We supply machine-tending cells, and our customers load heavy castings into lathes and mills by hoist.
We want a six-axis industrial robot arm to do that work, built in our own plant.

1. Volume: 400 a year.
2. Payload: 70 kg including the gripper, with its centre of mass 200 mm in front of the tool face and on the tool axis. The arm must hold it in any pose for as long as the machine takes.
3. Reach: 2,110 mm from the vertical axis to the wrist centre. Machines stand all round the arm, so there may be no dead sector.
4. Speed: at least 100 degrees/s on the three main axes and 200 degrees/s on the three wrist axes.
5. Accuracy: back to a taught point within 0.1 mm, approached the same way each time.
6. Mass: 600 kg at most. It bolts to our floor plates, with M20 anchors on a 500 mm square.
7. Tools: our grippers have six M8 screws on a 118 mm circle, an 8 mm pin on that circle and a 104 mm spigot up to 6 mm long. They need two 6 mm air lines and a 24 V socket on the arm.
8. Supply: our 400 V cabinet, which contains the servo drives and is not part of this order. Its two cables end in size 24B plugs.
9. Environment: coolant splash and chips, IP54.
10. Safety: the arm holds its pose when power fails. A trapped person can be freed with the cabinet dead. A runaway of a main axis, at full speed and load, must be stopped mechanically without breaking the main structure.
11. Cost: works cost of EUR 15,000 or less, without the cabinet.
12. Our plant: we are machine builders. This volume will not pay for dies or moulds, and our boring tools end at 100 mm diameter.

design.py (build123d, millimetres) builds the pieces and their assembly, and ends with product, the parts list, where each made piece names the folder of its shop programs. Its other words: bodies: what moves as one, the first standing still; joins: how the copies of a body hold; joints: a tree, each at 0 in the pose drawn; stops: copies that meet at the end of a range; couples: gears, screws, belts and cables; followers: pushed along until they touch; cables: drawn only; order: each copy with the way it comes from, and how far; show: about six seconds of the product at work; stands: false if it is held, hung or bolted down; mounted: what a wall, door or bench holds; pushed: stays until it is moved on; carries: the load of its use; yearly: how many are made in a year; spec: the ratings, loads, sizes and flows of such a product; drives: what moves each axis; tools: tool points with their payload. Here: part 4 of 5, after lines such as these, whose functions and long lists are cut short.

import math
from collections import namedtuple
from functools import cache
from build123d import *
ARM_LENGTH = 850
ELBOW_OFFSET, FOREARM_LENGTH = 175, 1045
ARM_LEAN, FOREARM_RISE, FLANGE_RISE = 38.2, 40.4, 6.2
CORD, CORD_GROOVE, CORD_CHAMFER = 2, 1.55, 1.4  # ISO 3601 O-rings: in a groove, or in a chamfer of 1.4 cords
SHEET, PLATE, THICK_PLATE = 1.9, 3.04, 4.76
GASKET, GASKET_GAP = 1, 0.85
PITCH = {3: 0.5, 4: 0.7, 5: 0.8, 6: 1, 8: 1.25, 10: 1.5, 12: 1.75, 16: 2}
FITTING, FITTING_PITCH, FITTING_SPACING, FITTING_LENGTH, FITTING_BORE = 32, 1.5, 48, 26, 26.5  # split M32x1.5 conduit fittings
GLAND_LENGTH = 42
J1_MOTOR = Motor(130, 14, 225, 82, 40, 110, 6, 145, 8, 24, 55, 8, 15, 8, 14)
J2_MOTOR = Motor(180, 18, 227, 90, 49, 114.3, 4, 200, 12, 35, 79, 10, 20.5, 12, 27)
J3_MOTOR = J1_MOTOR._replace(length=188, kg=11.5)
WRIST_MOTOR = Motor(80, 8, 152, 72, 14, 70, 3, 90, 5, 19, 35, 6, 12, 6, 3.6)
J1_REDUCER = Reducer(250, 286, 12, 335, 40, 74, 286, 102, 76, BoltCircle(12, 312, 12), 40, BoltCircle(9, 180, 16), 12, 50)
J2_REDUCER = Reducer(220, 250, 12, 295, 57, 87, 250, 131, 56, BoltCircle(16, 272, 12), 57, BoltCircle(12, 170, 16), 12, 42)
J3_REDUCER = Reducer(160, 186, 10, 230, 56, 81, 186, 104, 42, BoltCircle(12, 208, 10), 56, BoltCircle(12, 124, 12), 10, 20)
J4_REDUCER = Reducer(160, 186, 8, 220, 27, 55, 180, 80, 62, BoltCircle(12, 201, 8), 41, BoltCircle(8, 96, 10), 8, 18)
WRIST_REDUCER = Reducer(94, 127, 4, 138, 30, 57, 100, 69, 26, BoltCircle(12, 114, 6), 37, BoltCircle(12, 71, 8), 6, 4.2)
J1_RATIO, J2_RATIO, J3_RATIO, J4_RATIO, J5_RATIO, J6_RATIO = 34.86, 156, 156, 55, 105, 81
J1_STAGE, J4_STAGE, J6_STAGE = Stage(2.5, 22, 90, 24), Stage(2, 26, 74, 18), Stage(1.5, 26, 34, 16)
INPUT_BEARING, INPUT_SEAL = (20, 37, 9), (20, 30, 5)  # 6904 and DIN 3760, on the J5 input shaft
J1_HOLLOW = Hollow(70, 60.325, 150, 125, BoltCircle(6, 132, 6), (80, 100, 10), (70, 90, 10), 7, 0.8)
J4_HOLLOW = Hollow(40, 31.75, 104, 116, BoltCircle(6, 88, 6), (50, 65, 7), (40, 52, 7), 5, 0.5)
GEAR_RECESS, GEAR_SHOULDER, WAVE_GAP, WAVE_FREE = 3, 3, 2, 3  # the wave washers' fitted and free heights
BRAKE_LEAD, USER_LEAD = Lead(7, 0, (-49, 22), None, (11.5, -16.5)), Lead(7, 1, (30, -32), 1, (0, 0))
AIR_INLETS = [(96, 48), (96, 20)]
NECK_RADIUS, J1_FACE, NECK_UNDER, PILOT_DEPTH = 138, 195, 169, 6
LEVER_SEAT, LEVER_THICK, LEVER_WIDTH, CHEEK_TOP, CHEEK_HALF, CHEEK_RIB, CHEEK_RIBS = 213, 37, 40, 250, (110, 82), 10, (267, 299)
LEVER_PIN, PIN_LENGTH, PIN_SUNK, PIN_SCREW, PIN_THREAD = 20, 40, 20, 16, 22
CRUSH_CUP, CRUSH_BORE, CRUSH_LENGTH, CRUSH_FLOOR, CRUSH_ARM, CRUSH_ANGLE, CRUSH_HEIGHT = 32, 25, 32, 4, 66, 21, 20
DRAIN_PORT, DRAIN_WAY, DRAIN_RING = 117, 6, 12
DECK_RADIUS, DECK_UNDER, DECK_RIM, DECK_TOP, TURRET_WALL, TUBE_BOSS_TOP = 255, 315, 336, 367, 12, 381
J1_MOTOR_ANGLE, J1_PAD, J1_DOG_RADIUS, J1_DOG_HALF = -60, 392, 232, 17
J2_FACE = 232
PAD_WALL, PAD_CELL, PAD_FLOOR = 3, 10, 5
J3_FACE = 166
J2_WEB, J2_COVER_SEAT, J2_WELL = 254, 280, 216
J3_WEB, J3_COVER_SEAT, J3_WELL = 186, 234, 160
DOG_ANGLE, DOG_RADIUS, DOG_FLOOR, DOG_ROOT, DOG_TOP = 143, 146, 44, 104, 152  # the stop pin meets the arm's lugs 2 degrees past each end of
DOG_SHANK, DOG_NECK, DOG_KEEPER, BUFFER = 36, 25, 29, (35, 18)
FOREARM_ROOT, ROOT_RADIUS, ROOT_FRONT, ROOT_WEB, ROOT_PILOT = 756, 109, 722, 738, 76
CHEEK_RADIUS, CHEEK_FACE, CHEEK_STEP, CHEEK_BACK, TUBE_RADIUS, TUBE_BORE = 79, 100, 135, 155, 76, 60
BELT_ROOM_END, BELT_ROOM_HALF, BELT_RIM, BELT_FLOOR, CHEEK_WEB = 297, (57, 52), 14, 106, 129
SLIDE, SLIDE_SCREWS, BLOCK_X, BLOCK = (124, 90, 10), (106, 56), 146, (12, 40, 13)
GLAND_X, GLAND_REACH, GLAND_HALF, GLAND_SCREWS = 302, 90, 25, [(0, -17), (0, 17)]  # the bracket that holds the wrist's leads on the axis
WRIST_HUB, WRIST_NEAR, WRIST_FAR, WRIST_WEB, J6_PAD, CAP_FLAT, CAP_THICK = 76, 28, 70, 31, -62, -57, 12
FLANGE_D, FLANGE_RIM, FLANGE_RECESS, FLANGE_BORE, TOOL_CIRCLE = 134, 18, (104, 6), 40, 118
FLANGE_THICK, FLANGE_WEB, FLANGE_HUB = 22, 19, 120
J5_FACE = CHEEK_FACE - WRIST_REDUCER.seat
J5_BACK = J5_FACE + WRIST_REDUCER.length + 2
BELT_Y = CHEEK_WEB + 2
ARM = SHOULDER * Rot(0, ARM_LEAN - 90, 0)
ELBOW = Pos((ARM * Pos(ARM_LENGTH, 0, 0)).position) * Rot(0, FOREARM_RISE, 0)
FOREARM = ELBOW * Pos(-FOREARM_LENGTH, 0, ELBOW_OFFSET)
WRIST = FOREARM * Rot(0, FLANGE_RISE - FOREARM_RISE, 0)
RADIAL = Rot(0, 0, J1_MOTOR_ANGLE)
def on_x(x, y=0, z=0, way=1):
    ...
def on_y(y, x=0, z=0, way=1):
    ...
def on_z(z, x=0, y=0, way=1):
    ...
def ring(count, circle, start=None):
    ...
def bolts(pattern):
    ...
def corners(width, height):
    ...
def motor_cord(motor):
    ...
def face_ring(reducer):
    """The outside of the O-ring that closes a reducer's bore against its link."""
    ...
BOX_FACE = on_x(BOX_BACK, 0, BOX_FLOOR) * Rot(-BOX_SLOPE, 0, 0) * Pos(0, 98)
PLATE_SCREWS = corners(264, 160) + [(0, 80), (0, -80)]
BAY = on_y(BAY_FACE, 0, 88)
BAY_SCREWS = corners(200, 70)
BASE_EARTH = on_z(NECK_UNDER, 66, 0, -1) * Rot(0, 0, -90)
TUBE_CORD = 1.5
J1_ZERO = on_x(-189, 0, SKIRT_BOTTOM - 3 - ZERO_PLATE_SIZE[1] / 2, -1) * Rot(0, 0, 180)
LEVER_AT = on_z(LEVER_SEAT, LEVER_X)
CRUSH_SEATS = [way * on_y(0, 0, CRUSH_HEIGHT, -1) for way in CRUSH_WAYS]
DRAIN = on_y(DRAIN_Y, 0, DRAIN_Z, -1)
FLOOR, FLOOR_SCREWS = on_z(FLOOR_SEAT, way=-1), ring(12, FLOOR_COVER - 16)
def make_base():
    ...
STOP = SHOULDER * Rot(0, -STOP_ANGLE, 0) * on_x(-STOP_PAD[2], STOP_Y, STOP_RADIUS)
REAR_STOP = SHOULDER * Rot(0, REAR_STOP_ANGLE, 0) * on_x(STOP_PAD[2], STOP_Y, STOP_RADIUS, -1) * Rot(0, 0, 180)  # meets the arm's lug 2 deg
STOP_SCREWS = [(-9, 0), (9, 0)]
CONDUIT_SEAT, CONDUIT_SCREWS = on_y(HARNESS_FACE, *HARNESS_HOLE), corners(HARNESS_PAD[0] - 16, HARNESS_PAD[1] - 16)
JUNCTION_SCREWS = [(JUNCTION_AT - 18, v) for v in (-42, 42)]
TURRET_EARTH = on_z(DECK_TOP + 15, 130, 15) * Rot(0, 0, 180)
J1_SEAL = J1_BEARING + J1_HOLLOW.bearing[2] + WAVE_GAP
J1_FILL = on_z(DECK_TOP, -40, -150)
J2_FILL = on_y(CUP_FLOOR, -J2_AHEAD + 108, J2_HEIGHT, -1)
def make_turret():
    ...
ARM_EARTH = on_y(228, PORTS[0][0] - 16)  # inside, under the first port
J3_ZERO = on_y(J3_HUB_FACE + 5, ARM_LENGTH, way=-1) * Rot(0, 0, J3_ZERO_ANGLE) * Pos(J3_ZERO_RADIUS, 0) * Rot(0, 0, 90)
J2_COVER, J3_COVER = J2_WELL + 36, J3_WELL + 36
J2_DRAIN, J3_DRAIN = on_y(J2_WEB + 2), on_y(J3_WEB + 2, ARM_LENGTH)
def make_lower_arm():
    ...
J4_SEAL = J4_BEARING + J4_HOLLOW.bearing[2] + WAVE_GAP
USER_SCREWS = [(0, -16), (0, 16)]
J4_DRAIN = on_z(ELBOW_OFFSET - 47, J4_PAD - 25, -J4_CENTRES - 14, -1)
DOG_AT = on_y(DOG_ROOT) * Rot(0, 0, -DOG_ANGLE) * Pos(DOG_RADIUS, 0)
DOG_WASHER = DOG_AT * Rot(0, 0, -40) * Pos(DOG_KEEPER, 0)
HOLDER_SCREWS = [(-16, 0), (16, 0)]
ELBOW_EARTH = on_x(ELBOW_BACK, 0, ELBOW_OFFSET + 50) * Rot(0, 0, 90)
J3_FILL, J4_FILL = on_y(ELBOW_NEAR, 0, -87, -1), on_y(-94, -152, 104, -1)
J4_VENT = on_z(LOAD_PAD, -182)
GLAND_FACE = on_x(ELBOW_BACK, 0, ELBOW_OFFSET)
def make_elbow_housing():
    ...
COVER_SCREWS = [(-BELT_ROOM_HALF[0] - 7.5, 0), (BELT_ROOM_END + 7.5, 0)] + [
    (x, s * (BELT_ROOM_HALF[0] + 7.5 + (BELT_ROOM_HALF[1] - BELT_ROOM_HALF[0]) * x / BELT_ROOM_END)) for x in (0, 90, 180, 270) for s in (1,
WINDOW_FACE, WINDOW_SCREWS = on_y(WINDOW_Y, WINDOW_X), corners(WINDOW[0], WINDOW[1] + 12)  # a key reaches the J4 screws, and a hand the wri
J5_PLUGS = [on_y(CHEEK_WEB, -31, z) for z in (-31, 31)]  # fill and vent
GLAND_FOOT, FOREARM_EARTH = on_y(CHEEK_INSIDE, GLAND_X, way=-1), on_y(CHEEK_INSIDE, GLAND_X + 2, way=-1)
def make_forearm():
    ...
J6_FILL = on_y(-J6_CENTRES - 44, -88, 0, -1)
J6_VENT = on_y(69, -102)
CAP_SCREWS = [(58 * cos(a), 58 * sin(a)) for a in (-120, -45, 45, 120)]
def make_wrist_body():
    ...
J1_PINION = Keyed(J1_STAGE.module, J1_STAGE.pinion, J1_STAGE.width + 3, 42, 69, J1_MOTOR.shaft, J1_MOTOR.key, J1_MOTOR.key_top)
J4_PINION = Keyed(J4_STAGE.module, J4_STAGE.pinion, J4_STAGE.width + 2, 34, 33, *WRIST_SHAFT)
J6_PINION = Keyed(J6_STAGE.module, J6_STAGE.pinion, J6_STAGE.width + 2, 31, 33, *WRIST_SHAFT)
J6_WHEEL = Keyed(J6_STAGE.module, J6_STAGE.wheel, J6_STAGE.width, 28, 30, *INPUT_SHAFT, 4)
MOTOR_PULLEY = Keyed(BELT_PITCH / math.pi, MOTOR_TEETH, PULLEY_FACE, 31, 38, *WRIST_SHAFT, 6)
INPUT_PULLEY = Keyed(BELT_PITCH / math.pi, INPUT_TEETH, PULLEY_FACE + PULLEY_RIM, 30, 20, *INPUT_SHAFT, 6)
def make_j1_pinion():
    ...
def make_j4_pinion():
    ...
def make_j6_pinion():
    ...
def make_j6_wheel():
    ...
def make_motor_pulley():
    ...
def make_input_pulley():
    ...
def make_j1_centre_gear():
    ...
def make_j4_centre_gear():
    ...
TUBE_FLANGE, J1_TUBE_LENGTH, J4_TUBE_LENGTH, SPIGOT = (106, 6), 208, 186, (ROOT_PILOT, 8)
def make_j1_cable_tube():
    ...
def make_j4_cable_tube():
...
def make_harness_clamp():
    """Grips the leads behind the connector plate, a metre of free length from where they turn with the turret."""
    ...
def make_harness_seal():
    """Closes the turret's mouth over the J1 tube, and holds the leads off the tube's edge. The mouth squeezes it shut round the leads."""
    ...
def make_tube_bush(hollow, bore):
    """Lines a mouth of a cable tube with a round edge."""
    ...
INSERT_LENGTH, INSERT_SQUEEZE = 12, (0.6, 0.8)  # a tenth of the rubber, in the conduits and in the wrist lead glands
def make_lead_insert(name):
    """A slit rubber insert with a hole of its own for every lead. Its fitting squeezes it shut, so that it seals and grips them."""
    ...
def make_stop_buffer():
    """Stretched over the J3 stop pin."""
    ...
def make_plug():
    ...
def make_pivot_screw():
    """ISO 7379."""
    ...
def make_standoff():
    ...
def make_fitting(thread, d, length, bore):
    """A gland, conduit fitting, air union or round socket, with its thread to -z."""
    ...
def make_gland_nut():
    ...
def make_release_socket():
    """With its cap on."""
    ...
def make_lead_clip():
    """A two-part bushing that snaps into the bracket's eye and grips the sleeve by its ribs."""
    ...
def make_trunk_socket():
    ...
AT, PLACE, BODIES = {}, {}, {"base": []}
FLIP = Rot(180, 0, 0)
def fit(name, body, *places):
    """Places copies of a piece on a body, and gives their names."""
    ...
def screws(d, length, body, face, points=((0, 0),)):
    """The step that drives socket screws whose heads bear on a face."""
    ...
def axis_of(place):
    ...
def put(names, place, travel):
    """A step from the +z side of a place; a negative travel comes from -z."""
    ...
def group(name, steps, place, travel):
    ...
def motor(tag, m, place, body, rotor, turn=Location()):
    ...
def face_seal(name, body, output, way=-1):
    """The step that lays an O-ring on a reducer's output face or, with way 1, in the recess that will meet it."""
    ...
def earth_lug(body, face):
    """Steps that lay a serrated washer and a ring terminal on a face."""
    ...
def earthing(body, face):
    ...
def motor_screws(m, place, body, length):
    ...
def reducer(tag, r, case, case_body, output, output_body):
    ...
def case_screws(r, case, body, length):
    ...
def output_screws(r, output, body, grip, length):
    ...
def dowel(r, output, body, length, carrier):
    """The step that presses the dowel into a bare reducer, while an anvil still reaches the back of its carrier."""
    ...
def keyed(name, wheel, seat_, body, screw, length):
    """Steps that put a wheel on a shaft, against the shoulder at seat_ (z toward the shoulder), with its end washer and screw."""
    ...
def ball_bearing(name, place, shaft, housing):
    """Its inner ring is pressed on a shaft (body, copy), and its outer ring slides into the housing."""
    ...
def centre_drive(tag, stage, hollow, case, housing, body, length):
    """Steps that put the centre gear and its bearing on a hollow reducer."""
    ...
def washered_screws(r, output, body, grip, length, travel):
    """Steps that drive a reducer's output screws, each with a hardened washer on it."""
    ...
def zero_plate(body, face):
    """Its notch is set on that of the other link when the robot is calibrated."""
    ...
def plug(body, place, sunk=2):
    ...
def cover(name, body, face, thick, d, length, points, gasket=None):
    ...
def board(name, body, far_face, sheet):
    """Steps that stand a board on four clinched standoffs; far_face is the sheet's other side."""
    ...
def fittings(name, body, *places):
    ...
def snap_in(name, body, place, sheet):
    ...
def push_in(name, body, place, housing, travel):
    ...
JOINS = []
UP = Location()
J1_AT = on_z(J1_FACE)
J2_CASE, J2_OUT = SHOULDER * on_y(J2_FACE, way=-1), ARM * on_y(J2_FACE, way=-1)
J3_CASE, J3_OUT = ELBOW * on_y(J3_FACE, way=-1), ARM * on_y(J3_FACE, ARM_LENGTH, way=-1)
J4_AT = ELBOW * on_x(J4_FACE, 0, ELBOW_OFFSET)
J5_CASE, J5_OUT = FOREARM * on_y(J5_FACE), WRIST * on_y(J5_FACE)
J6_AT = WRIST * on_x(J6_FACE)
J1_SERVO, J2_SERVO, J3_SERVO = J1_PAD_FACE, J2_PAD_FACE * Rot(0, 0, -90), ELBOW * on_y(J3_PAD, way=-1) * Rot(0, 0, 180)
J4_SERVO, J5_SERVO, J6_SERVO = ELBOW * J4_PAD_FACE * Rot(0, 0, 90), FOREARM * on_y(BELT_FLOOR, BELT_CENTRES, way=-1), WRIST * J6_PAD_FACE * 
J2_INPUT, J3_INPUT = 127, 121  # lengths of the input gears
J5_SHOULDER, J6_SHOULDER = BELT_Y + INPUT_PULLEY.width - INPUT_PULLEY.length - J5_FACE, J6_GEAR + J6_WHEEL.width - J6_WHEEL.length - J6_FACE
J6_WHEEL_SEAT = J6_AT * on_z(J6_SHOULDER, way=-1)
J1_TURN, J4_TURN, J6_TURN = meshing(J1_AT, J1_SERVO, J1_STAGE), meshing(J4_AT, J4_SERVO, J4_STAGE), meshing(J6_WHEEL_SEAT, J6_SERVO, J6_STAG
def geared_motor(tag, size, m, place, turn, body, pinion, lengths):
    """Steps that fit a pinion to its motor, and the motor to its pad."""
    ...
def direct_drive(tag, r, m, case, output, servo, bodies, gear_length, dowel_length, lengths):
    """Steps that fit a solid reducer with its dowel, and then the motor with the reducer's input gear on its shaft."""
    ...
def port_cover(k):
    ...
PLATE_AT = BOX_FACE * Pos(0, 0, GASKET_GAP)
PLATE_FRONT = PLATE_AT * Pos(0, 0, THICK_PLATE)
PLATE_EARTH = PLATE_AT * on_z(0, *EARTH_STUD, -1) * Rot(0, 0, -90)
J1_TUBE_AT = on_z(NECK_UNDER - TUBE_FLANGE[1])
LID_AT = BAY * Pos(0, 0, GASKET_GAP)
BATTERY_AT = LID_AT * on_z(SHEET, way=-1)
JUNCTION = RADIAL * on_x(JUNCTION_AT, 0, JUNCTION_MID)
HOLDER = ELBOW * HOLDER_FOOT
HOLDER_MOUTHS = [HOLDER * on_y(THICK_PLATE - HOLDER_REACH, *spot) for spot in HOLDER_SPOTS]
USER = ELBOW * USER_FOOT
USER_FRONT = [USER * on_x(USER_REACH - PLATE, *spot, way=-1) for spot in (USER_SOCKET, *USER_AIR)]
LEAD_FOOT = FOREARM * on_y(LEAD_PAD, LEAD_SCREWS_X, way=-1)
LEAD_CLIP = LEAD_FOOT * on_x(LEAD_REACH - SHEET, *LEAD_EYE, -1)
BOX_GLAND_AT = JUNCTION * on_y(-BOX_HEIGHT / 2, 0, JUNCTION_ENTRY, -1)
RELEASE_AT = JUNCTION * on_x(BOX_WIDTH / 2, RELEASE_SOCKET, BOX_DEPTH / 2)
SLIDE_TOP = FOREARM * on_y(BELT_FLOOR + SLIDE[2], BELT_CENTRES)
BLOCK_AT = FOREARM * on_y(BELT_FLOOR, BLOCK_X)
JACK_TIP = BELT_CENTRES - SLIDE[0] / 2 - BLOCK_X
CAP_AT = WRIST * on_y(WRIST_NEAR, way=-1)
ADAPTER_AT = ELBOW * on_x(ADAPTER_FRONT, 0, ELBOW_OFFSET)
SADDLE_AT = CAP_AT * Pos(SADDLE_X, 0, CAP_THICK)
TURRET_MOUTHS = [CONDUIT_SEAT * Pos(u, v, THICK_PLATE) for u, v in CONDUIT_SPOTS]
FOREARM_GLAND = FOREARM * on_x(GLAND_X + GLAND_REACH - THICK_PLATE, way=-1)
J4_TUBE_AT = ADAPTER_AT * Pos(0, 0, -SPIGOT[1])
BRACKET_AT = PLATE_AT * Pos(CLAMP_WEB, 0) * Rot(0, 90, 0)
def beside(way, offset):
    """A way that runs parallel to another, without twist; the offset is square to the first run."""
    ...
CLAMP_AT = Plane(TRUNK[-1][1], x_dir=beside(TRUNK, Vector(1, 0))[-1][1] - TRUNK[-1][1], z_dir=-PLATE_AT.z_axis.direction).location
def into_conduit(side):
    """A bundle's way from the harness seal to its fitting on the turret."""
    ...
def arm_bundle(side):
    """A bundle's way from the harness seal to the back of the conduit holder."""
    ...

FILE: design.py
def lead_insert(name, body, mouth, way):
    """The step that pushes an insert into a conduit fitting, turned as its bundle lies at the end of a way."""
    place = Plane((mouth * Pos(0, 0, INSERT_LENGTH / 2)).position, x_dir=beside(way, Vector(1, 0))[-1][1] - way[-1][1], z_dir=way[-1][1] - way[-2][1]).location
    fitting = min(range(len(AT["Conduit fitting"])), key=lambda k: (AT["Conduit fitting"][k].position - mouth.position).length)
    return push_in(name, body, place, f"Conduit fitting-{fitting + 1}", 1) | {"from": axis_of(mouth), "travel": 40}


def through_scoop(names):
    """The step that takes something in through the J5 motor's pocket, and back along the forearm's tube."""
    return {"put": names, "path": [[round(v, 2) for v in (FOREARM * Pos(*move)).position - FOREARM.position] for move in ((0, -8, 0), (-125, 0, 0), (0, -200, 0))]}


def wrist_insert(body, gland):
    """The step that pushes an insert into the wrist lead gland that was fitted last."""
    place = Pos((gland * Pos(0, 0, GLAND_LENGTH - INSERT_LENGTH / 2)).position) * Rot(0, FOREARM_RISE, 0) * on_x(0)
    return push_in("Wrist lead insert", body, place, f"Wrist lead gland-{len(AT['Wrist lead gland'])}", 1) | {"from": axis_of(gland), "travel": 30}


# The base is on an open stand until the floor plate is on. Screws are class 12.9, and go in with thread locker, which also seals those that reach
# a grease room or the weather; the seams of the brake board's box, the lower arm's covers, the wrist cap and the conduit plate get a bead of sealant. Neither is listed, nor is the grease
ORDER = [
    {"put": fit("Base", "base", UP)},
    *[step for place in CRUSH_SEATS for step in (put(fit("Crush cup", "base", place), UP, 50), screws(5, 10, "base", place * Pos(0, 0, CRUSH_FLOOR)) | {"travel": 45})],
    put(fit("Stop lever", "stop lever", LEVER_AT * Pos(0, LEVER_WIDTH / 2) * Rot(90, 0, 0)), LEVER_AT, 50),
    put(fit("Pivot screw", "base", LEVER_AT * Pos(0, 0, -PIN_SUNK)), LEVER_AT, 80),
    face_seal("J1 face O-ring", "base", J1_AT, 1),
    face_seal("Drain O-ring", "base", J1_AT * Pos(0, -DRAIN_PORT), 1),
    *group("turret with reducer", [
        {"put": fit("Turret", "turret", UP)},
        push_in("J1 tube seal", "turret", on_z(J1_SEAL), "Turret-1", -220),
        put(fit("J1 wave washer", "turret", on_z(J1_SEAL - WAVE_GAP / 2)), UP, -220),
        *group("J1 reducer", [{"put": reducer("J1", J1_REDUCER, J1_AT, "turret", J1_AT, "base") + fit("J1 input sleeve", "J1 gear", J1_AT)},
                              dowel(J1_REDUCER, J1_AT, "base", 28, "J1 reducer output-1"),
                              *centre_drive("J1", J1_STAGE, J1_HOLLOW, J1_AT, "turret", "J1 gear", 25)], UP, -220),
        case_screws(J1_REDUCER, J1_AT, "turret", 55),
    ], UP, 150),
    output_screws(J1_REDUCER, J1_AT, "base", J1_FACE - NECK_UNDER, 50),
    *group("J1 tube", [{"put": fit("J1 cable tube", "base", J1_TUBE_AT)}, put(fit("Tube O-ring", "base", on_z(NECK_UNDER + in_chamfer(TUBE_CORD))), UP, 230)], UP, -400),
    screws(6, 16, "base", J1_TUBE_AT * FLIP, ring(4, 92)),
    *[push_in("Tube bush", "base", J1_TUBE_AT * mouth, "J1 cable tube-1", 50) for mouth in (FLIP, Pos(0, 0, J1_TUBE_LENGTH))],
    *geared_motor("J1", "J1", J1_MOTOR, J1_SERVO, J1_TURN, "turret", J1_PINION, (40, 30)),
    *direct_drive("J2", J2_REDUCER, J2_MOTOR, J2_CASE, J2_OUT, J2_SERVO, ("turret", "lower arm"), J2_INPUT, 28, (50, 35, 80)),
    *[step for stop in (STOP, REAR_STOP) for step in cover("Stop pad", "turret", stop, PAD_FLOOR, 6, 16, STOP_SCREWS)],
    put(fit("Lower arm", "lower arm", ARM), J2_OUT, -150),
    output_screws(J2_REDUCER, J2_OUT, "lower arm", J2_WEB - J2_FACE, 45),
    *group("elbow", [
        {"put": fit("Elbow housing", "elbow", ELBOW)},
        put(fit("Stop pin", "elbow", ELBOW * DOG_AT * Pos(0, 0, DOG_FLOOR - DOG_ROOT)), ELBOW * DOG_AT, 130),
        *cover("Small end washer", "elbow", ELBOW * DOG_WASHER, PLATE, 6, 14, [(0, 0)]),
        push_in("Stop buffer", "elbow", ELBOW * DOG_AT * Pos(0, 0, DOG_TOP - DOG_ROOT - BUFFER[1]), "Stop pin-1", 30),
        *direct_drive("J3", J3_REDUCER, J3_MOTOR, J3_CASE, J3_OUT, J3_SERVO, ("elbow", "lower arm"), J3_INPUT, 24, (45, 30, 90)),
        push_in("J4 tube seal", "elbow", ELBOW * on_x(J4_SEAL, 0, ELBOW_OFFSET), "Elbow housing-1", -220),
        put(fit("J4 wave washer", "elbow", ELBOW * on_x(J4_SEAL - WAVE_GAP / 2, 0, ELBOW_OFFSET)), J4_AT, -220),
        *group("J4 reducer", [{"put": reducer("J4", J4_REDUCER, J4_AT, "elbow", J4_AT, "forearm") + fit("J4 input sleeve", "J4 gear", J4_AT)},
                              dowel(J4_REDUCER, J4_AT, "forearm", 40, "J4 reducer output-1"),
                              *centre_drive("J4", J4_STAGE, J4_HOLLOW, J4_AT, "elbow", "J4 gear", 20)], J4_AT, -150),
        case_screws(J4_REDUCER, J4_AT, "elbow", 30),
        *geared_motor("J4", "Wrist", WRIST_MOTOR, J4_SERVO, J4_TURN, "elbow", J4_PINION, (16, 16)),
    ], J3_OUT, 150),
    output_screws(J3_REDUCER, J3_OUT, "lower arm", J3_WEB - J3_FACE, 40),
    face_seal("J4 face O-ring", "forearm", J4_AT),
    *group("adapter", [{"put": fit("Forearm adapter", "forearm", ADAPTER_AT)}, put(fit("J4 cable tube", "forearm", J4_TUBE_AT), ADAPTER_AT, -200),
                       *[push_in("J4 tube bush", "forearm", J4_TUBE_AT * mouth, "J4 cable tube-1", 30) for mouth in (FLIP, Pos(0, 0, J4_TUBE_LENGTH))]], J4_AT, -200),
    put(fit("Forearm", "forearm", FOREARM), J4_AT, -60),
    *washered_screws(J4_REDUCER, J4_AT, "forearm", ADAPTER_WEB + FOREARM_ROOT - ROOT_WEB, 55, 900),
    {"group": "gland bracket", "steps": [{"put": fit("Gland bracket", "forearm", FOREARM * GLAND_FOOT)}, fittings("Wrist lead gland", "forearm", FOREARM_GLAND), wrist_insert("forearm", FOREARM_GLAND)]},
    through_scoop(["@gland bracket"]),
    screws(5, 14, "forearm", FOREARM * GLAND_FOOT * Pos(0, 0, THICK_PLATE), GLAND_SCREWS) | {"travel": 220},
    *[through_scoop(step["put"]) if step["put"][0].startswith("Earth lug") else step | {"travel": 220} for step in earthing("forearm", FOREARM * FOREARM_EARTH)],
    push_in("J5 input seal", "forearm", FOREARM * on_y(CHEEK_WEB - INPUT_SEAL[2]), "Forearm-1", 40),
    *group("J5 reducer", [{"put": reducer("J5", WRIST_REDUCER, J5_CASE, "forearm", J5_OUT, "wrist") + fit("J5 input shaft", "J5 input", J5_CASE)},
                          dowel(WRIST_REDUCER, J5_OUT, "wrist", 14, "J5 reducer output-1"),
                          ball_bearing("J5 input bearing", FOREARM * on_y(J5_BACK), ("J5 input", "J5 input shaft-1"), "forearm")], J5_CASE, -120),
    case_screws(WRIST_REDUCER, J5_CASE, "forearm", 35),
    *[step for place in J5_PLUGS for step in plug("forearm", FOREARM * place, 0)],
    push_in("End cap", "wrist", J5_OUT * Pos(0, 0, 1), "J5 reducer output-1", -20),
    *group("wrist body", [{"put": fit("Wrist body", "wrist", WRIST)}, *plug("wrist", WRIST * J6_VENT)], J5_OUT, -100),
    put(fit("Load ring", "wrist", J5_OUT * on_z(WRIST_WEB - J5_FACE, way=-1)), J5_OUT, -40),
    output_screws(WRIST_REDUCER, J5_OUT, "wrist", J5_FACE - WRIST_WEB + PLATE, 30),
    *cover("Wrist cap", "wrist", CAP_AT, CAP_THICK - 5.5, 5, 16, CAP_SCREWS),
    *plug("wrist", CAP_AT * CAP_PLUG),
    put(fit("Lead saddle", "wrist", SADDLE_AT), CAP_AT, 60),
    screws(4, 16, "wrist", CAP_AT * Pos(0, 0, CAP_THICK + SADDLE_FOOT), SADDLE_SPOTS),
    *group("J6 reducer", [{"put": reducer("J6", WRIST_REDUCER, J6_AT, "wrist", J6_AT, "flange") + fit("J6 input shaft", "J6 input", J6_AT)},
                          dowel(WRIST_REDUCER, J6_AT, "flange", 14, "J6 reducer output-1"),
                          *keyed("J6 wheel", J6_WHEEL, J6_WHEEL_SEAT, "J6 input", 6, 16)], J6_AT, -120),
    case_screws(WRIST_REDUCER, J6_AT, "wrist", 35),
    push_in("End cap", "flange", J6_AT * Pos(0, 0, 1), "J6 reducer output-1", -20),
    put(fit("Tool flange", "flange", J6_AT * Pos(0, 0, -FLANGE_WEB)), J6_AT, -40),
    output_screws(WRIST_REDUCER, J6_AT, "flange", FLANGE_WEB - FLANGE_RECESS[1] - FLANGE_SUNK, 20),
    put(fit("Motor slide", "forearm", SLIDE_TOP * FLIP), SLIDE_TOP, 60),
    screws(5, 20, "forearm", SLIDE_TOP, corners(*SLIDE_SCREWS)),
    put(motor("Wrist", WRIST_MOTOR, J5_SERVO, "forearm", "J5 rotor"), J5_SERVO, 250),
    motor_screws(WRIST_MOTOR, J5_SERVO, "forearm", 16),
    *group("tensioner", [
        {"put": fit("Tension block", "forearm", BLOCK_AT)},
        *group("jack screw", [{"put": fit("Jack screw", "forearm", BLOCK_AT * on_x(JACK_TIP - JACK_LENGTH, 0, JACK_HEIGHT, -1))},
                              put(fit("Lock nut", "forearm", BLOCK_AT * on_x(-BLOCK[0] / 2, 0, JACK_HEIGHT, -1)), BLOCK_AT * on_x(0), 40)], BLOCK_AT * on_x(0), -40),
    ], BLOCK_AT, 60),
    screws(5, 22, "forearm", BLOCK_AT * Pos(0, 0, BLOCK[2]), [(0, -13), (0, 13)]),
    *keyed("Motor pulley", MOTOR_PULLEY, J5_SERVO * Pos(0, 0, shoulder(WRIST_MOTOR)), "J5 rotor", 6, 16),
    *keyed("Input pulley", INPUT_PULLEY, J5_CASE * on_z(J5_SHOULDER, way=-1), "J5 input", 6, 16),
    {"put": fit("Belt", "forearm", FOREARM * on_y(BELT_Y + 1)), "in_place": "wound"},  # the endless belt is slid on with the slide run back
    *cover("Belt cover", "forearm", FOREARM * on_y(CHEEK_BACK), SHEET, 4, 10, COVER_SCREWS, "Belt gasket"),
    *cover("Window cover", "forearm", FOREARM * WINDOW_FACE, SHEET, 4, 10, WINDOW_SCREWS, "Window gasket"),
    *geared_motor("J6", "Wrist", WRIST_MOTOR, J6_SERVO, J6_TURN, "wrist", J6_PINION, (16, 16)),
    *group("lead bracket", [{"put": fit("Lead bracket", "forearm", LEAD_FOOT)}, snap_in("Lead clip", "forearm", LEAD_CLIP, "Lead bracket-1")], LEAD_FOOT, 120),
    screws(5, 12, "forearm", LEAD_FOOT * Pos(0, 0, SHEET), [(0, -13), (0, 13)]),
    *plug("base", DRAIN), *plug("turret", J1_FILL), *plug("turret", J2_FILL), *plug("lower arm", ARM * J2_DRAIN), *plug("lower arm", ARM * J3_DRAIN),
    *plug("elbow", ELBOW * J3_FILL), *plug("elbow", ELBOW * J4_FILL), *plug("elbow", ELBOW * J4_VENT, 0), *plug("elbow", ELBOW * J4_DRAIN), *plug("wrist", WRIST * J6_FILL),
    *cover("J2 hub cover", "lower arm", ARM * on_y(J2_COVER_SEAT), SHEET, 5, 10, ring(6, J2_COVER - 16)),
    *cover("J3 hub cover", "lower arm", ARM * on_y(J3_COVER_SEAT, ARM_LENGTH), SHEET, 5, 10, ring(6, J3_COVER - 16)),

    *zero_plate("base", J1_ZERO), *zero_plate("lower arm", ARM * J3_ZERO),
    *[step | {"travel": 100} for step in earthing("lower arm", ARM * ARM_EARTH)],
    *port_cover(0),
    *port_cover(1),
    *cover("Conduit holder", "elbow", HOLDER, THICK_PLATE, 6, 14, HOLDER_SCREWS),
    fittings("Conduit fitting", "elbow", *HOLDER_MOUTHS),
    *cover("Conduit plate", "turret", CONDUIT_SEAT, THICK_PLATE, 5, 12, CONDUIT_SCREWS),
    fittings("Conduit fitting", "turret", *TURRET_MOUTHS),
    *[lead_insert(name, "turret", TURRET_MOUTHS[side], into_conduit(side)) for side, name in enumerate(("Power lead insert", "Turret signal insert"))],
    *[lead_insert(name, "elbow", HOLDER_MOUTHS[side], arm_bundle(side)) for side, name in enumerate(("Power lead insert", "Elbow signal insert"))],
    fittings("Wrist lead gland", "elbow", ELBOW * GLAND_FACE),
    wrist_insert("elbow", ELBOW * GLAND_FACE),
    *cover("Socket bracket", "elbow", USER, PLATE, 6, 12, USER_SCREWS),
    fittings("User socket", "elbow", USER_FRONT[0]),
    fittings("Air union", "elbow", *USER_FRONT[1:]),
    *earthing("turret", TURRET_EARTH), *earthing("elbow", ELBOW * ELBOW_EARTH),
    *group("junction box", [
        {"put": fit("Junction back", "turret", JUNCTION)},
        *[push_in("Clinch nut", "turret", JUNCTION * on_x(INSIDE - SHEET, v, LID_SCREW_DEPTH, -1), "Junction back-1", 20) for v in LID_SCREWS],
        *board("Brake board", "turret", JUNCTION * Pos(0, JUNCTION_BOARD), "Junction back-1"),
    ], JUNCTION, 80),
    screws(6, 12, "turret", RADIAL * on_z(J1_PAD + SHEET), JUNCTION_SCREWS),
    *group("junction lid", [{"put": fit("Junction lid", "turret", JUNCTION * Pos(0, 0, BOX_DEPTH) * Rot(0, 180, 0))}, fittings("Box gland", "turret", BOX_GLAND_AT),
                            put(fit("Gland nut", "turret", BOX_GLAND_AT * on_z(-SHEET, way=-1)), BOX_GLAND_AT, -20),
                            snap_in("Release socket", "turret", RELEASE_AT, "Junction lid-1")], JUNCTION, 60),
    screws(4, 8, "turret", JUNCTION * on_x(BOX_WIDTH / 2, 0, LID_SCREW_DEPTH), [(v, 0) for v in LID_SCREWS]),
    put(fit("Battery gasket", "base", BAY * Pos(0, 0, (GASKET_GAP - GASKET) / 2)), BAY, 40),
    *group("battery lid", [{"put": fit("Battery lid", "base", LID_AT)}, *board("Battery board", "base", BATTERY_AT, "Battery lid-1")], BAY, 80),
    screws(5, 10, "base", LID_AT * Pos(0, 0, SHEET), BAY_SCREWS),
    *earthing("base", BASE_EARTH),
    push_in("Harness seal", "turret", on_z(TUBE_BOSS_TOP), "Turret-1", 30),
    *cover("Floor plate", "base", FLOOR, SHEET, 5, 10, FLOOR_SCREWS, "Floor gasket"),
    put(fit("Connector gasket", "base", BOX_FACE * Pos(0, 0, (GASKET_GAP - GASKET) / 2)), BOX_FACE, 60),
    *group("connector plate", [
        {"put": fit("Connector plate", "base", PLATE_AT)},
        screws(6, 14, "base", PLATE_FRONT, [EARTH_STUD]),
        *earth_lug("base", PLATE_EARTH),
        put(fit("Earth nut", "base", PLATE_EARTH * Pos(0, 0, LOCK_WASHER + LUG_THICK)), PLATE_EARTH, 20),
        put(fit("Clamp bracket", "base", BRACKET_AT), PLATE_AT, -40),
        screws(5, 8, "base", PLATE_AT * on_z(-PLATE, way=-1), CLAMP_SCREWS),
        snap_in("Harness clamp", "base", CLAMP_AT, "Clamp bracket-1"),
    ], BOX_FACE, 180),
    screws(5, 12, "base", PLATE_FRONT, PLATE_SCREWS),
    *[step for name, row in zip(("Power socket", "Signal socket"), SOCKET_ROWS) for step in cover(name, "base", PLATE_FRONT * Pos(0, row), 4, 4, 10, SOCKET_SCREWS)],
    fittings("Air union", "base", *[PLATE_FRONT * Pos(*spot) for spot in AIR_INLETS]),
]
JOINS.append(["J4 cable tube-1", "Forearm adapter-1", "press"])
MOTORS = {"J1": J1_MOTOR, "J2": J2_MOTOR, "J3": J3_MOTOR, "Wrist": WRIST_MOTOR}
REDUCERS = {"J1": J1_REDUCER, "J2": J2_REDUCER, "J3": J3_REDUCER, "J4": J4_REDUCER, "J5": WRIST_REDUCER, "J6": WRIST_REDUCER}

O_RINGS = {"Drain O-ring": (DRAIN_RING - CORD, CORD), "Tube O-ring": (J1_HOLLOW.tube + 2 + 2 * in_chamfer(TUBE_CORD), TUBE_CORD)}  # mean diameter and cord
O_RINGS |= {f"{tag} face O-ring": (face_ring(REDUCERS[tag]) - CORD, CORD) for tag in ("J1", "J2", "J3", "J4")}
O_RINGS |= {f"{tag} motor O-ring": (m.spigot + 2 * in_chamfer(motor_cord(m)), motor_cord(m)) for tag, m in MOTORS.items()}


if __name__ == "__main__":
    assembly = Compound(children=[
        AT["Base"][0] * make_base(),  # Base-1
        *[at * make_crush_cup() for at in AT["Crush cup"]],  # Crush cup
        AT["Stop lever"][0] * make_stop_lever(),  # Stop lever-1
        AT["Pivot screw"][0] * make_pivot_screw(),  # Pivot screw-1
        AT["J1 face O-ring"][0] * make_o_ring(*O_RINGS["J1 face O-ring"]),  # J1 face O-ring-1
        AT["Drain O-ring"][0] * make_o_ring(*O_RINGS["Drain O-ring"]),  # Drain O-ring-1
        AT["Turret"][0] * make_turret(),  # Turret-1
        AT["J1 tube seal"][0] * make_lip_seal(*J1_HOLLOW.seal),  # J1 tube seal-1
        AT["J1 wave washer"][0] * make_wave_washer(J1_HOLLOW),  # J1 wave washer-1
        AT["J1 reducer case"][0] * make_reducer_case(J1_REDUCER),  # J1 reducer case-1
        AT["J1 reducer output"][0] * make_reducer_output(J1_REDUCER, J1_HOLLOW),  # J1 reducer output-1
        *[at * make_reducer_bearing(J1_REDUCER) for at in AT["J1 main bearing"]],  # J1 main bearing
        AT["J1 output seal"][0] * make_reducer_seal(J1_REDUCER),  # J1 output seal-1
        AT["J1 O-ring"][0] * make_o_ring(J1_REDUCER.pilot - 1.2),  # J1 O-ring-1
        AT["J1 input sleeve"][0] * make_input_sleeve(J1_REDUCER, J1_HOLLOW),  # J1 input sleeve-1
        AT["J1 centre gear"][0] * make_j1_centre_gear(),  # J1 centre gear-1
        AT["J1 gear bearing inner ring"][0] * make_bearing_ring(J1_HOLLOW.bearing, False),  # J1 gear bearing inner ring-1
        AT["J1 gear bearing outer ring"][0] * make_bearing_ring(J1_HOLLOW.bearing, True),  # J1 gear bearing outer ring-1
        AT["J1 cable tube"][0] * make_j1_cable_tube(),  # J1 cable tube-1
        AT["Tube O-ring"][0] * make_o_ring(*O_RINGS["Tube O-ring"]),  # Tube O-ring-1
        *[at * make_tube_bush(J1_HOLLOW, 51) for at in AT["Tube bush"]],  # Tube bush
        AT["J1 motor case"][0] * make_motor_case(J1_MOTOR),  # J1 motor case-1
        AT["J1 motor stator"][0] * make_motor_stator(J1_MOTOR),  # J1 motor stator-1
        AT["J1 motor brake"][0] * make_motor_brake(J1_MOTOR),  # J1 motor brake-1
        AT["J1 motor encoder"][0] * make_motor_encoder(J1_MOTOR),  # J1 motor encoder-1
        *[at * make_motor_bearing(J1_MOTOR) for at in AT["J1 motor bearing"]],  # J1 motor bearing
        AT["J1 motor rotor"][0] * make_motor_rotor(J1_MOTOR),  # J1 motor rotor-1
        AT["J1 motor seal"][0] * make_lip_seal(*motor_seal(J1_MOTOR)),  # J1 motor seal-1
        AT["J1 motor O-ring"][0] * make_o_ring(*O_RINGS["J1 motor O-ring"]),  # J1 motor O-ring-1
        AT["Large end washer"][0] * make_large_end_washer(),  # Large end washer-1
        AT["J1 pinion"][0] * make_j1_pinion(),  # J1 pinion-1
        AT["J2 motor case"][0] * make_motor_case(J2_MOTOR),  # J2 motor case-1
        AT["J2 motor stator"][0] * make_motor_stator(J2_MOTOR),  # J2 motor stator-1
        AT["J2 motor brake"][0] * make_motor_brake(J2_MOTOR),  # J2 motor brake-1
        AT["J2 motor encoder"][0] * make_motor_encoder(J2_MOTOR),  # J2 motor encoder-1
        *[at * make_motor_bearing(J2_MOTOR) for at in AT["J2 motor bearing"]],  # J2 motor bearing
        AT["J2 motor rotor"][0] * make_motor_rotor(J2_MOTOR),  # J2 motor rotor-1
        AT["J2 motor seal"][0] * make_lip_seal(*motor_seal(J2_MOTOR)),  # J2 motor seal-1
        AT["J2 motor O-ring"][0] * make_o_ring(*O_RINGS["J2 motor O-ring"]),  # J2 motor O-ring-1
        AT["J2 input gear"][0] * make_input_gear(J2_REDUCER, J2_MOTOR, J2_INPUT),  # J2 input gear-1
        AT["J2 reducer case"][0] * make_reducer_case(J2_REDUCER),  # J2 reducer case-1
        AT["J2 reducer output"][0] * make_reducer_output(J2_REDUCER),  # J2 reducer output-1
        *[at * make_reducer_bearing(J2_REDUCER) for at in AT["J2 main bearing"]],  # J2 main bearing
        AT["J2 output seal"][0] * make_reducer_seal(J2_REDUCER),  # J2 output seal-1
        AT["J2 O-ring"][0] * make_o_ring(J2_REDUCER.pilot - 1.2),  # J2 O-ring-1
        AT["J2 face O-ring"][0] * make_o_ring(*O_RINGS["J2 face O-ring"]),  # J2 face O-ring-1
        *[at * make_stop_pad() for at in AT["Stop pad"]],  # Stop pad
        AT["Lower arm"][0] * make_lower_arm(),  # Lower arm-1
        AT["Elbow housing"][0] * make_elbow_housing(),  # Elbow housing-1
        AT["Stop pin"][0] * make_stop_pin(),  # Stop pin-1
        AT["Stop buffer"][0] * make_stop_buffer(),  # Stop buffer-1
        AT["J3 motor case"][0] * make_motor_case(J3_MOTOR),  # J3 motor case-1
        AT["J3 motor stator"][0] * make_motor_stator(J3_MOTOR),  # J3 motor stator-1
        AT["J3 motor brake"][0] * make_motor_brake(J3_MOTOR),  # J3 motor brake-1
        AT["J3 motor encoder"][0] * make_motor_encoder(J3_MOTOR),  # J3 motor encoder-1
        *[at * make_motor_bearing(J3_MOTOR) for at in AT["J3 motor bearing"]],  # J3 motor bearing
        AT["J3 motor rotor"][0] * make_motor_rotor(J3_MOTOR),  # J3 motor rotor-1
        AT["J3 motor seal"][0] * make_lip_seal(*motor_seal(J3_MOTOR)),  # J3 motor seal-1
        AT["J3 motor O-ring"][0] * make_o_ring(*O_RINGS["J3 motor O-ring"]),  # J3 motor O-ring-1
        AT["J3 input gear"][0] * make_input_gear(J3_REDUCER, J3_MOTOR, J3_INPUT),  # J3 input gear-1
        AT["J3 reducer case"][0] * make_reducer_case(J3_REDUCER),  # J3 reducer case-1
        AT["J3 reducer output"][0] * make_reducer_output(J3_REDUCER),  # J3 reducer output-1
        *[at * make_reducer_bearing(J3_REDUCER) for at in AT["J3 main bearing"]],  # J3 main bearing
        AT["J3 output seal"][0] * make_reducer_seal(J3_REDUCER),  # J3 output seal-1
        AT["J3 O-ring"][0] * make_o_ring(J3_REDUCER.pilot - 1.2),  # J3 O-ring-1
        AT["J3 face O-ring"][0] * make_o_ring(*O_RINGS["J3 face O-ring"]),  # J3 face O-ring-1
        AT["J4 tube seal"][0] * make_lip_seal(*J4_HOLLOW.seal),  # J4 tube seal-1
        AT["J4 wave washer"][0] * make_wave_washer(J4_HOLLOW),  # J4 wave washer-1
        AT["J4 reducer case"][0] * make_reducer_case(J4_REDUCER),  # J4 reducer case-1
        AT["J4 reducer output"][0] * make_reducer_output(J4_REDUCER, J4_HOLLOW),  # J4 reducer output-1
        *[at * make_reducer_bearing(J4_REDUCER) for at in AT["J4 main bearing"]],  # J4 main bearing
        AT["J4 output seal"][0] * make_reducer_seal(J4_REDUCER),  # J4 output seal-1
        AT["J4 O-ring"][0] * make_o_ring(J4_REDUCER.pilot - 1.2),  # J4 O-ring-1
        AT["J4 input sleeve"][0] * make_input_sleeve(J4_REDUCER, J4_HOLLOW),  # J4 input sleeve-1
        AT["J4 centre gear"][0] * make_j4_centre_gear(),  # J4 centre gear-1
        AT["J4 gear bearing inner ring"][0] * make_bearing_ring(J4_HOLLOW.bearing, False),  # J4 gear bearing inner ring-1
        AT["J4 gear bearing outer ring"][0] * make_bearing_ring(J4_HOLLOW.bearing, True),  # J4 gear bearing outer ring-1
        *[at * make_motor_case(WRIST_MOTOR) for at in AT["Wrist motor case"]],  # Wrist motor case
        *[at * make_motor_stator(WRIST_MOTOR) for at in AT["Wrist motor stator"]],  # Wrist motor stator
        *[at * make_motor_brake(WRIST_MOTOR) for at in AT["Wrist motor brake"]],  # Wrist motor brake
        *[at * make_motor_encoder(WRIST_MOTOR) for at in AT["Wrist motor encoder"]],  # Wrist motor encoder
        *[at * make_motor_bearing(WRIST_MOTOR) for at in AT["Wrist motor bearing"]],  # Wrist motor bearing
        *[at * make_motor_rotor(WRIST_MOTOR) for at in AT["Wrist motor rotor"]],  # Wrist motor rotor
        *[at * make_lip_seal(*motor_seal(WRIST_MOTOR)) for at in AT["Wrist motor seal"]],  # Wrist motor seal
        *[at * make_o_ring(*O_RINGS["Wrist motor O-ring"]) for at in AT["Wrist motor O-ring"]],  # Wrist motor O-ring
        *[at * make_small_end_washer() for at in AT["Small end washer"]],  # Small end washer
        AT["J4 pinion"][0] * make_j4_pinion(),  # J4 pinion-1
        AT["J4 face O-ring"][0] * make_o_ring(*O_RINGS["J4 face O-ring"]),  # J4 face O-ring-1
        AT["Forearm adapter"][0] * make_forearm_adapter(),  # Forearm adapter-1
        AT["J4 cable tube"][0] * make_j4_cable_tube(),  # J4 cable tube-1
        *[at * make_tube_bush(J4_HOLLOW, FITTING_BORE) for at in AT["J4 tube bush"]],  # J4 tube bush
        AT["Forearm"][0] * make_forearm(),  # Forearm-1
        AT["Gland bracket"][0] * make_gland_bracket(),  # Gland bracket-1
        *[at * make_ring(*WASHER) for at in AT["Washer"]],  # Washer
        AT["J5 input seal"][0] * make_lip_seal(*INPUT_SEAL),  # J5 input seal-1
        AT["J5 reducer case"][0] * make_reducer_case(WRIST_REDUCER),  # J5 reducer case-1
        AT["J5 reducer output"][0] * make_reducer_output(WRIST_REDUCER),  # J5 reducer output-1
        *[at * make_reducer_bearing(WRIST_REDUCER) for at in AT["J5 main bearing"]],  # J5 main bearing
        AT["J5 output seal"][0] * make_reducer_seal(WRIST_REDUCER),  # J5 output seal-1
        AT["J5 O-ring"][0] * make_o_ring(WRIST_REDUCER.pilot - 1.2),  # J5 O-ring-1
        AT["J5 input shaft"][0] * make_input_shaft(J5_SHOULDER, INPUT_PULLEY),  # J5 input shaft-1
        AT["J5 input bearing inner ring"][0] * make_bearing_ring(INPUT_BEARING, False),  # J5 input bearing inner ring-1
        AT["J5 input bearing outer ring"][0] * make_bearing_ring(INPUT_BEARING, True),  # J5 input bearing outer ring-1
        *[at * make_end_cap() for at in AT["End cap"]],  # End cap
        AT["Wrist body"][0] * make_wrist_body(),  # Wrist body-1
        AT["Load ring"][0] * make_load_ring(),  # Load ring-1
        *[at * make_plug_washer() for at in AT["Plug washer"]],  # Plug washer
        *[at * make_plug() for at in AT["Grease plug"]],  # Grease plug
        AT["Wrist cap"][0] * make_wrist_cap(),  # Wrist cap-1
        AT["Lead saddle"][0] * make_lead_saddle(),  # Lead saddle-1
        AT["J6 reducer case"][0] * make_reducer_case(WRIST_REDUCER),  # J6 reducer case-1
        AT["J6 reducer output"][0] * make_reducer_output(WRIST_REDUCER),  # J6 reducer output-1
        *[at * make_reducer_bearing(WRIST_REDUCER) for at in AT["J6 main bearing"]],  # J6 main bearing
        AT["J6 output seal"][0] * make_reducer_seal(WRIST_REDUCER),  # J6 output seal-1
        AT["J6 O-ring"][0] * make_o_ring(WRIST_REDUCER.pilot - 1.2),  # J6 O-ring-1
        AT["J6 input shaft"][0] * make_input_shaft(J6_SHOULDER, J6_WHEEL),  # J6 input shaft-1
        AT["J6 wheel"][0] * make_j6_wheel(),  # J6 wheel-1
        AT["Tool flange"][0] * make_tool_flange(),  # Tool flange-1
        AT["Motor slide"][0] * make_motor_slide(),  # Motor slide-1
        AT["Tension block"][0] * make_tension_block(),  # Tension block-1
        AT["Jack screw"][0] * make_jack_screw(),  # Jack screw-1
        AT["Lock nut"][0] * make_lock_nut(),  # Lock nut-1
        AT["Motor pulley"][0] * make_motor_pulley(),  # Motor pulley-1
        AT["Input pulley"][0] * make_input_pulley(),  # Input pulley-1
        AT["Belt"][0] * make_belt(),  # Belt-1
        AT["Belt gasket"][0] * make_belt_gasket(),  # Belt gasket-1
        AT["Belt cover"][0] * make_belt_cover(),  # Belt cover-1
        AT["Window gasket"][0] * make_window_gasket(),  # Window gasket-1
        AT["Window cover"][0] * make_window_cover(),  # Window cover-1
        AT["J6 pinion"][0] * make_j6_pinion(),  # J6 pinion-1
        AT["Lead bracket"][0] * make_lead_bracket(),  # Lead bracket-1
        AT["Lead clip"][0] * make_lead_clip(),  # Lead clip-1
        AT["J2 hub cover"][0] * make_j2_hub_cover(),  # J2 hub cover-1
        AT["J3 hub cover"][0] * make_j3_hub_cover(),  # J3 hub cover-1
        *[at * make_zero_plate() for at in AT["Zero plate"]],  # Zero plate
        *[at * make_harness_cover() for at in AT["Harness cover"]],  # Harness cover
        *[at * make_fitting(FITTING, 44, FITTING_LENGTH, FITTING_BORE) for at in AT["Conduit fitting"]],  # Conduit fitting
        AT["Conduit holder"][0] * make_conduit_holder(),  # Conduit holder-1
        *[at * make_fitting(FITTING, 42, GLAND_LENGTH, FITTING_BORE) for at in AT["Wrist lead gland"]],  # Wrist lead gland
        AT["Socket bracket"][0] * make_socket_bracket(),  # Socket bracket-1
        AT["User socket"][0] * make_fitting(20, 32, 30, 0),  # User socket-1
        *[at * make_fitting(AIR_THREAD[0], 20, 26, 6) for at in AT["Air union"]],  # Air union
        *[at * make_earth_washer() for at in AT["Earth washer"]],  # Earth washer
        *[at * make_earth_lug() for at in AT["Earth lug"]],  # Earth lug
        AT["Junction back"][0] * make_junction_back(),  # Junction back-1
        *[at * make_clinch_nut() for at in AT["Clinch nut"]],  # Clinch nut
        *[at * make_standoff() for at in AT["Standoff"]],  # Standoff
        AT["Brake board"][0] * make_brake_board(),  # Brake board-1
        AT["Junction lid"][0] * make_junction_lid(),  # Junction lid-1
        AT["Box gland"][0] * make_fitting(BOX_GLAND, 22, BOX_GLAND_LENGTH, BRAKE_LEAD.d),  # Box gland-1
        AT["Gland nut"][0] * make_gland_nut(),  # Gland nut-1
        AT["Release socket"][0] * make_release_socket(),  # Release socket-1
        AT["Battery gasket"][0] * make_battery_gasket(),  # Battery gasket-1
        AT["Battery lid"][0] * make_battery_lid(),  # Battery lid-1
        AT["Battery board"][0] * make_battery_board(),  # Battery board-1
        AT["Harness clamp"][0] * make_harness_clamp(),  # Harness clamp-1
        AT["Clamp bracket"][0] * make_clamp_bracket(),  # Clamp bracket-1
        AT["Harness seal"][0] * make_harness_seal(),  # Harness seal-1
        AT["Conduit plate"][0] * make_conduit_plate(),  # Conduit plate-1
        *[at * make_lead_insert("Power lead insert") for at in AT["Power lead insert"]],  # Power lead insert
        AT["Turret signal insert"][0] * make_lead_insert("Turret signal insert"),  # Turret signal insert-1
        AT["Elbow signal insert"][0] * make_lead_insert("Elbow signal insert"),  # Elbow signal insert-1
        *[at * make_lead_insert("Wrist lead insert") for at in AT["Wrist lead insert"]],  # Wrist lead insert
        AT["Floor gasket"][0] * make_floor_gasket(),  # Floor gasket-1
        AT["Floor plate"][0] * make_floor_plate(),  # Floor plate-1
        AT["Connector gasket"][0] * make_connector_gasket(),  # Connector gasket-1
        AT["Connector plate"][0] * make_connector_plate(),  # Connector plate-1
        AT["Earth nut"][0] * make_earth_nut(),  # Earth nut-1
        AT["Power socket"][0] * make_trunk_socket(),  # Power socket-1
        AT["Signal socket"][0] * make_trunk_socket(),  # Signal socket-1
        *[at * make_screw(6, 25) for at in AT["Screw M6x25"]],  # Screw M6x25
        *[at * make_screw(12, 55) for at in AT["Screw M12x55"]],  # Screw M12x55
        *[at * make_ring(0, 12, 28) for at in AT["Dowel 12x28"]],  # Dowel 12x28
        *[at * make_screw(16, 50) for at in AT["Screw M16x50"]],  # Screw M16x50
        *[at * make_screw(6, 16) for at in AT["Screw M6x16"]],  # Screw M6x16
        AT["Screw M8x40"][0] * make_screw(8, 40),  # Screw M8x40-1
        *[at * make_screw(8, 30) for at in AT["Screw M8x30"]],  # Screw M8x30
        AT["Screw M12x80"][0] * make_screw(12, 80),  # Screw M12x80-1
        *[at * make_screw(12, 50) for at in AT["Screw M12x50"]],  # Screw M12x50
        *[at * make_screw(12, 35) for at in AT["Screw M12x35"]],  # Screw M12x35
        *[at * make_screw(16, 45) for at in AT["Screw M16x45"]],  # Screw M16x45
        AT["Screw M8x90"][0] * make_screw(8, 90),  # Screw M8x90-1
        *[at * make_screw(10, 45) for at in AT["Screw M10x45"]],  # Screw M10x45
        AT["Dowel 10x24"][0] * make_ring(0, 10, 24),  # Dowel 10x24-1
        *[at * make_screw(6, 20) for at in AT["Screw M6x20"]],  # Screw M6x20
        AT["Dowel 8x40"][0] * make_ring(0, 8, 40),  # Dowel 8x40-1
        *[at * make_screw(5, 16) for at in AT["Screw M5x16"]],  # Screw M5x16
        *[at * make_screw(12, 40) for at in AT["Screw M12x40"]],  # Screw M12x40
        *[at * make_screw(10, 55) for at in AT["Screw M10x55"]],  # Screw M10x55
        *[at * make_screw(6, 35) for at in AT["Screw M6x35"]],  # Screw M6x35
        *[at * make_ring(0, 6, 14) for at in AT["Dowel 6x14"]],  # Dowel 6x14
        *[at * make_screw(8, 20) for at in AT["Screw M8x20"]],  # Screw M8x20
        *[at * make_screw(5, 20) for at in AT["Screw M5x20"]],  # Screw M5x20
        *[at * make_screw(5, 22) for at in AT["Screw M5x22"]],  # Screw M5x22
        *[at * make_screw(4, 16) for at in AT["Screw M4x16"]],  # Screw M4x16
        *[at * make_screw(5, 14) for at in AT["Screw M5x14"]],  # Screw M5x14
        *[at * make_screw(5, 8) for at in AT["Screw M5x8"]],  # Screw M5x8
        *[at * make_screw(5, 12) for at in AT["Screw M5x12"]],  # Screw M5x12
        *[at * make_screw(5, 10) for at in AT["Screw M5x10"]],  # Screw M5x10
        *[at * make_screw(6, 14) for at in AT["Screw M6x14"]],  # Screw M6x14
        *[at * make_screw(6, 12) for at in AT["Screw M6x12"]],  # Screw M6x12
        *[at * make_screw(6, 10) for at in AT["Screw M6x10"]],  # Screw M6x10
        *[at * make_screw(3, 6) for at in AT["Screw M3x6"]],  # Screw M3x6
        *[at * make_screw(4, 8) for at in AT["Screw M4x8"]],  # Screw M4x8
        *[at * make_screw(4, 10) for at in AT["Screw M4x10"]],  # Screw M4x10
    ])

YELLOW, BLACK = "#f5b01e paint", "#1e1e20 paint"
MADE = {
    ("ductile iron", YELLOW): ["Base", "Turret", "Lower arm", "Wrist body"],
    ("aluminium A356", YELLOW): ["Elbow housing", "Forearm"],  # the foundry heat treats them to T6
    ("aluminium 6061-T6", YELLOW): ["Forearm adapter"],
    ("aluminium 6061-T6", BLACK): ["Wrist cap"],
    ("aluminium 6061-T6", "aluminium"): ["Motor pulley", "Input pulley"],
    ("case-hardening steel 16MnCr5", "steel"): ["J1 pinion", "J4 pinion", "J6 pinion", "J6 wheel", "J1 centre gear", "J4 centre gear"],
    ("alloy steel 42CrMo4", "blackened steel"): ["Tool flange", "Stop pin"],
    ("steel C45", "blackened steel"): ["J1 cable tube", "J4 cable tube", "Motor slide", "Tension block"],
    ("aluminium 1050-H14", YELLOW): ["Stop pad"],
    ("mild steel S235", YELLOW): ["Crush cup"],
    ("PA12", "black plastic"): ["Lead saddle"],
    ("alloy steel 42CrMo4", YELLOW): ["Stop lever"],
    ("steel C45", "zinc steel"): ["Large end washer", "Small end washer"],  # quenched and tempered, as they bridge the wheels' bores
    ("mild steel S235", "zinc steel"): ["Clamp bracket", "Gland bracket", "Zero plate"],
    ("structural steel S355", "zinc steel"): ["Load ring"],
    ("steel DC01", YELLOW): ["Connector plate", "Floor plate", "Battery lid", "J2 hub cover", "J3 hub cover", "Harness cover", "Conduit plate", "Belt cover", "Window cover"],
    ("steel DC01", BLACK): ["Conduit holder", "Socket bracket", "Lead bracket", "Junction back", "Junction lid"],
    ("rubber NBR", "black rubber"): ["Connector gasket", "Floor gasket", "Battery gasket", "Belt gasket", "Window gasket"],
    ("FR4", "green"): ["Battery board", "Brake board"],
}
PIECES = {name: {"folder": name.lower().replace(" ", "_"), "material": material, "finish": finish} for (material, finish), names in MADE.items() for name in names}
PIECES |= {name: {"bought": "ISO4762 " + name.split()[1], "finish": "blackened steel"} for name in AT if name.startswith("Screw")}
PIECES["Screw M8x20"]["finish"] = PIECES["Screw M5x12"]["finish"] = "zinc steel"
PIECES |= {name: {"bought": "ISO2338 " + name.split()[1]} for name in AT if name.startswith("Dowel")}


def bought(name, material, finish, grams, threads=()):
    return {"bought": name, "material": material, "finish": finish, "grams": round(grams, 1), **({"threads": list(threads)} if threads else {})}


def sizes(numbers):
    return "x".join(map(str, numbers))


def bearing_rings(name, bearing):
    bore, d, width = bearing
    return {f"{name} {side} ring": bought(f"ball bearing {sizes(bearing)}, C3", "steel", "steel", (d * d - bore * bore) * width / 450) for side in ("inner", "outer")}


def female(d, points, z0, z1):
    return [{"male": False, "d": d, "pitch": PITCH[d], "from": [u, v, z0], "to": [u, v, z1]} for u, v in points]


def male(d, pitch, length):
    return [{"male": True, "d": d, "pitch": pitch, "from": [0, 0, 0], "to": [0, 0, -length]}]


for tag, rating, brake in (("J1", "4.7 kW 18 Nm 13 A, 4000 rpm", 16), ("J2", "7.5 kW 35 Nm 21 A, 3000 rpm", 44), ("J3", "3.9 kW 15 Nm 11 A, 4000 rpm", 16), ("Wrist", "1.5 kW 3.2 Nm 3.6 A, 6000 rpm", 4)):
    m = MOTORS[tag]
    unit, grams = f"AC servo motor {m.frame} frame 400 V {rating} at most, with shaft oil seal, 24 V {brake} Nm brake, absolute encoder and PTC thermal protector", m.kg * 1000
    PIECES |= {
        f"{tag} motor case": bought(unit, "aluminium", "#2a2a2c paint", 0.25 * grams),
        f"{tag} motor stator": bought(unit, "steel", "copper", 0.38 * grams),
        f"{tag} motor rotor": bought(unit, "steel", "steel", 0.2 * grams, female(m.end_screw, [(0, 0)], -m.shaft_length, 2.7 * m.end_screw - m.shaft_length)),
        f"{tag} motor brake": bought(unit, "steel", "zinc steel", 0.13 * grams),
        f"{tag} motor encoder": bought(unit, "PC", "black plastic", 0.01 * grams),
        f"{tag} motor bearing": bought(unit, "steel", "steel", 0.015 * grams),
        f"{tag} motor seal": bought(unit, "rubber FKM", "brown rubber", m.frame / 20),
    }

for tag, kind in (("J1", f"hollow cycloidal reducer 200C class, ratio {J1_RATIO}"), ("J2", f"cycloidal reducer 380N class, ratio {J2_RATIO}"), ("J3", f"cycloidal reducer 160N class, ratio {J3_RATIO}"),
                  ("J4", f"hollow cycloidal bearing reducer TwinSpin TS 220 H class, ratio {J4_RATIO}"),
                  ("J5", f"cycloidal reducer 35N class, ratio {J5_RATIO}, input shaft with a 20 journal"), ("J6", f"cycloidal reducer 35N class, ratio {J6_RATIO}, long input shaft")):
    r = REDUCERS[tag]
    grams = r.kg * 1000
    PIECES |= {
        f"{tag} reducer case": bought(kind, "steel", YELLOW if tag in ("J4", "J5", "J6") else "steel", 0.33 * grams),
        f"{tag} reducer output": bought(kind, "steel", "blackened steel", 0.55 * grams, female(r.output_screws.screw, bolts(r.output_screws), 0, output_thread(r))),
        f"{tag} main bearing": bought(kind, "steel", "steel", 0.03 * grams),
        f"{tag} output seal": bought(kind, "rubber FKM", "brown rubber", r.output / 3),
        f"{tag} O-ring": bought(kind, "rubber NBR", "black rubber", r.pilot / 80),
    }
    if hollow := {"J1": J1_HOLLOW, "J4": J4_HOLLOW}.get(tag):
        PIECES |= {f"{tag} input sleeve": bought(kind, "steel", "steel", 0.07 * grams, female(hollow.screws.screw, bolts(hollow.screws), hollow.sleeve_end, hollow.sleeve_end - 16)),
                   f"{tag} tube seal": bought(f"radial shaft seal {sizes(hollow.seal)}", "rubber FKM", "brown rubber", hollow.tube / 2),
                   f"{tag} wave washer": bought(f"bearing preload wave washer {sizes(wave_washer_size(hollow)[:2])}x{hollow.strip}, {hollow.waves} waves, {WAVE_FREE} high",
                                                "spring steel", "blackened steel", hollow.bearing[1] * hollow.strip / 11) | {"flexible": True},
                   **bearing_rings(f"{tag} gear bearing", hollow.bearing)}
    elif r is WRIST_REDUCER:
        tip = shaft_tip(J5_SHOULDER, INPUT_PULLEY) if tag == "J5" else shaft_tip(J6_SHOULDER, J6_WHEEL)
        PIECES[f"{tag} input shaft"] = bought(kind, "steel", "steel", 0.06 * grams, female(6, [(0, 0)], tip, tip - 16))
    else:
        PIECES[f"{tag} input gear"] = bought(kind, "steel", "steel", 0.04 * grams)
for name, (mean, cord) in O_RINGS.items():
    PIECES[name] = bought(f"O-ring {mean - cord:.0f}x{cord}", "rubber NBR", "black rubber", max(0.1, mean * cord**2 / 320))
PIECES |= {
    "Belt": bought("timing belt HTD 630-5M-15", "rubber CR", "black rubber", 40),
    "Jack screw": {"bought": f"ISO4017 M5x{JACK_LENGTH}"},
    "Lock nut": {"bought": "ISO4032 M5"},
    "Earth nut": {"bought": "ISO4032 M6"},
    "Earth washer": bought("serrated lock washer DIN 6798 A6.4", "steel", "zinc steel", 0.3),
    "Earth lug": bought("ring terminal DIN 46234 6-6 for the earth wire", "copper", "zinc steel", 2),
    "Plug washer": bought("sealing ring DIN 7603 A10x16x1", "steel", "blackened steel", 1),
    "Washer": {"bought": "ISO7089 M10", "finish": "zinc steel"},
    **bearing_rings("J5 input bearing", INPUT_BEARING),
    "J5 input seal": bought(f"radial shaft seal {sizes(INPUT_SEAL)}", "rubber FKM", "brown rubber", 4),
    "Stop buffer": bought(f"polyurethane bush {DOG_NECK}x{sizes(BUFFER)}, 90 Shore A", "TPU", "black rubber", 10),
    "Harness clamp": bought(f"slit multi-cable grommet for a {CLAMP_HOLE} hole, pierced to order", "rubber EPDM", "black rubber", 40),
    "Harness seal": bought("slit multi-cable sealing insert IP54 for a 74 bore, pierced to order", "rubber EPDM", "black rubber", 75),
    "Tube bush": bought("open snap bushing for a 60.3 hole, 51 bore", "PA6", "black plastic", 13),
    "J4 tube bush": bought(f"open snap bushing for a {J4_HOLLOW.bore} hole, {FITTING_BORE} bore", "PA6", "black plastic", 4),
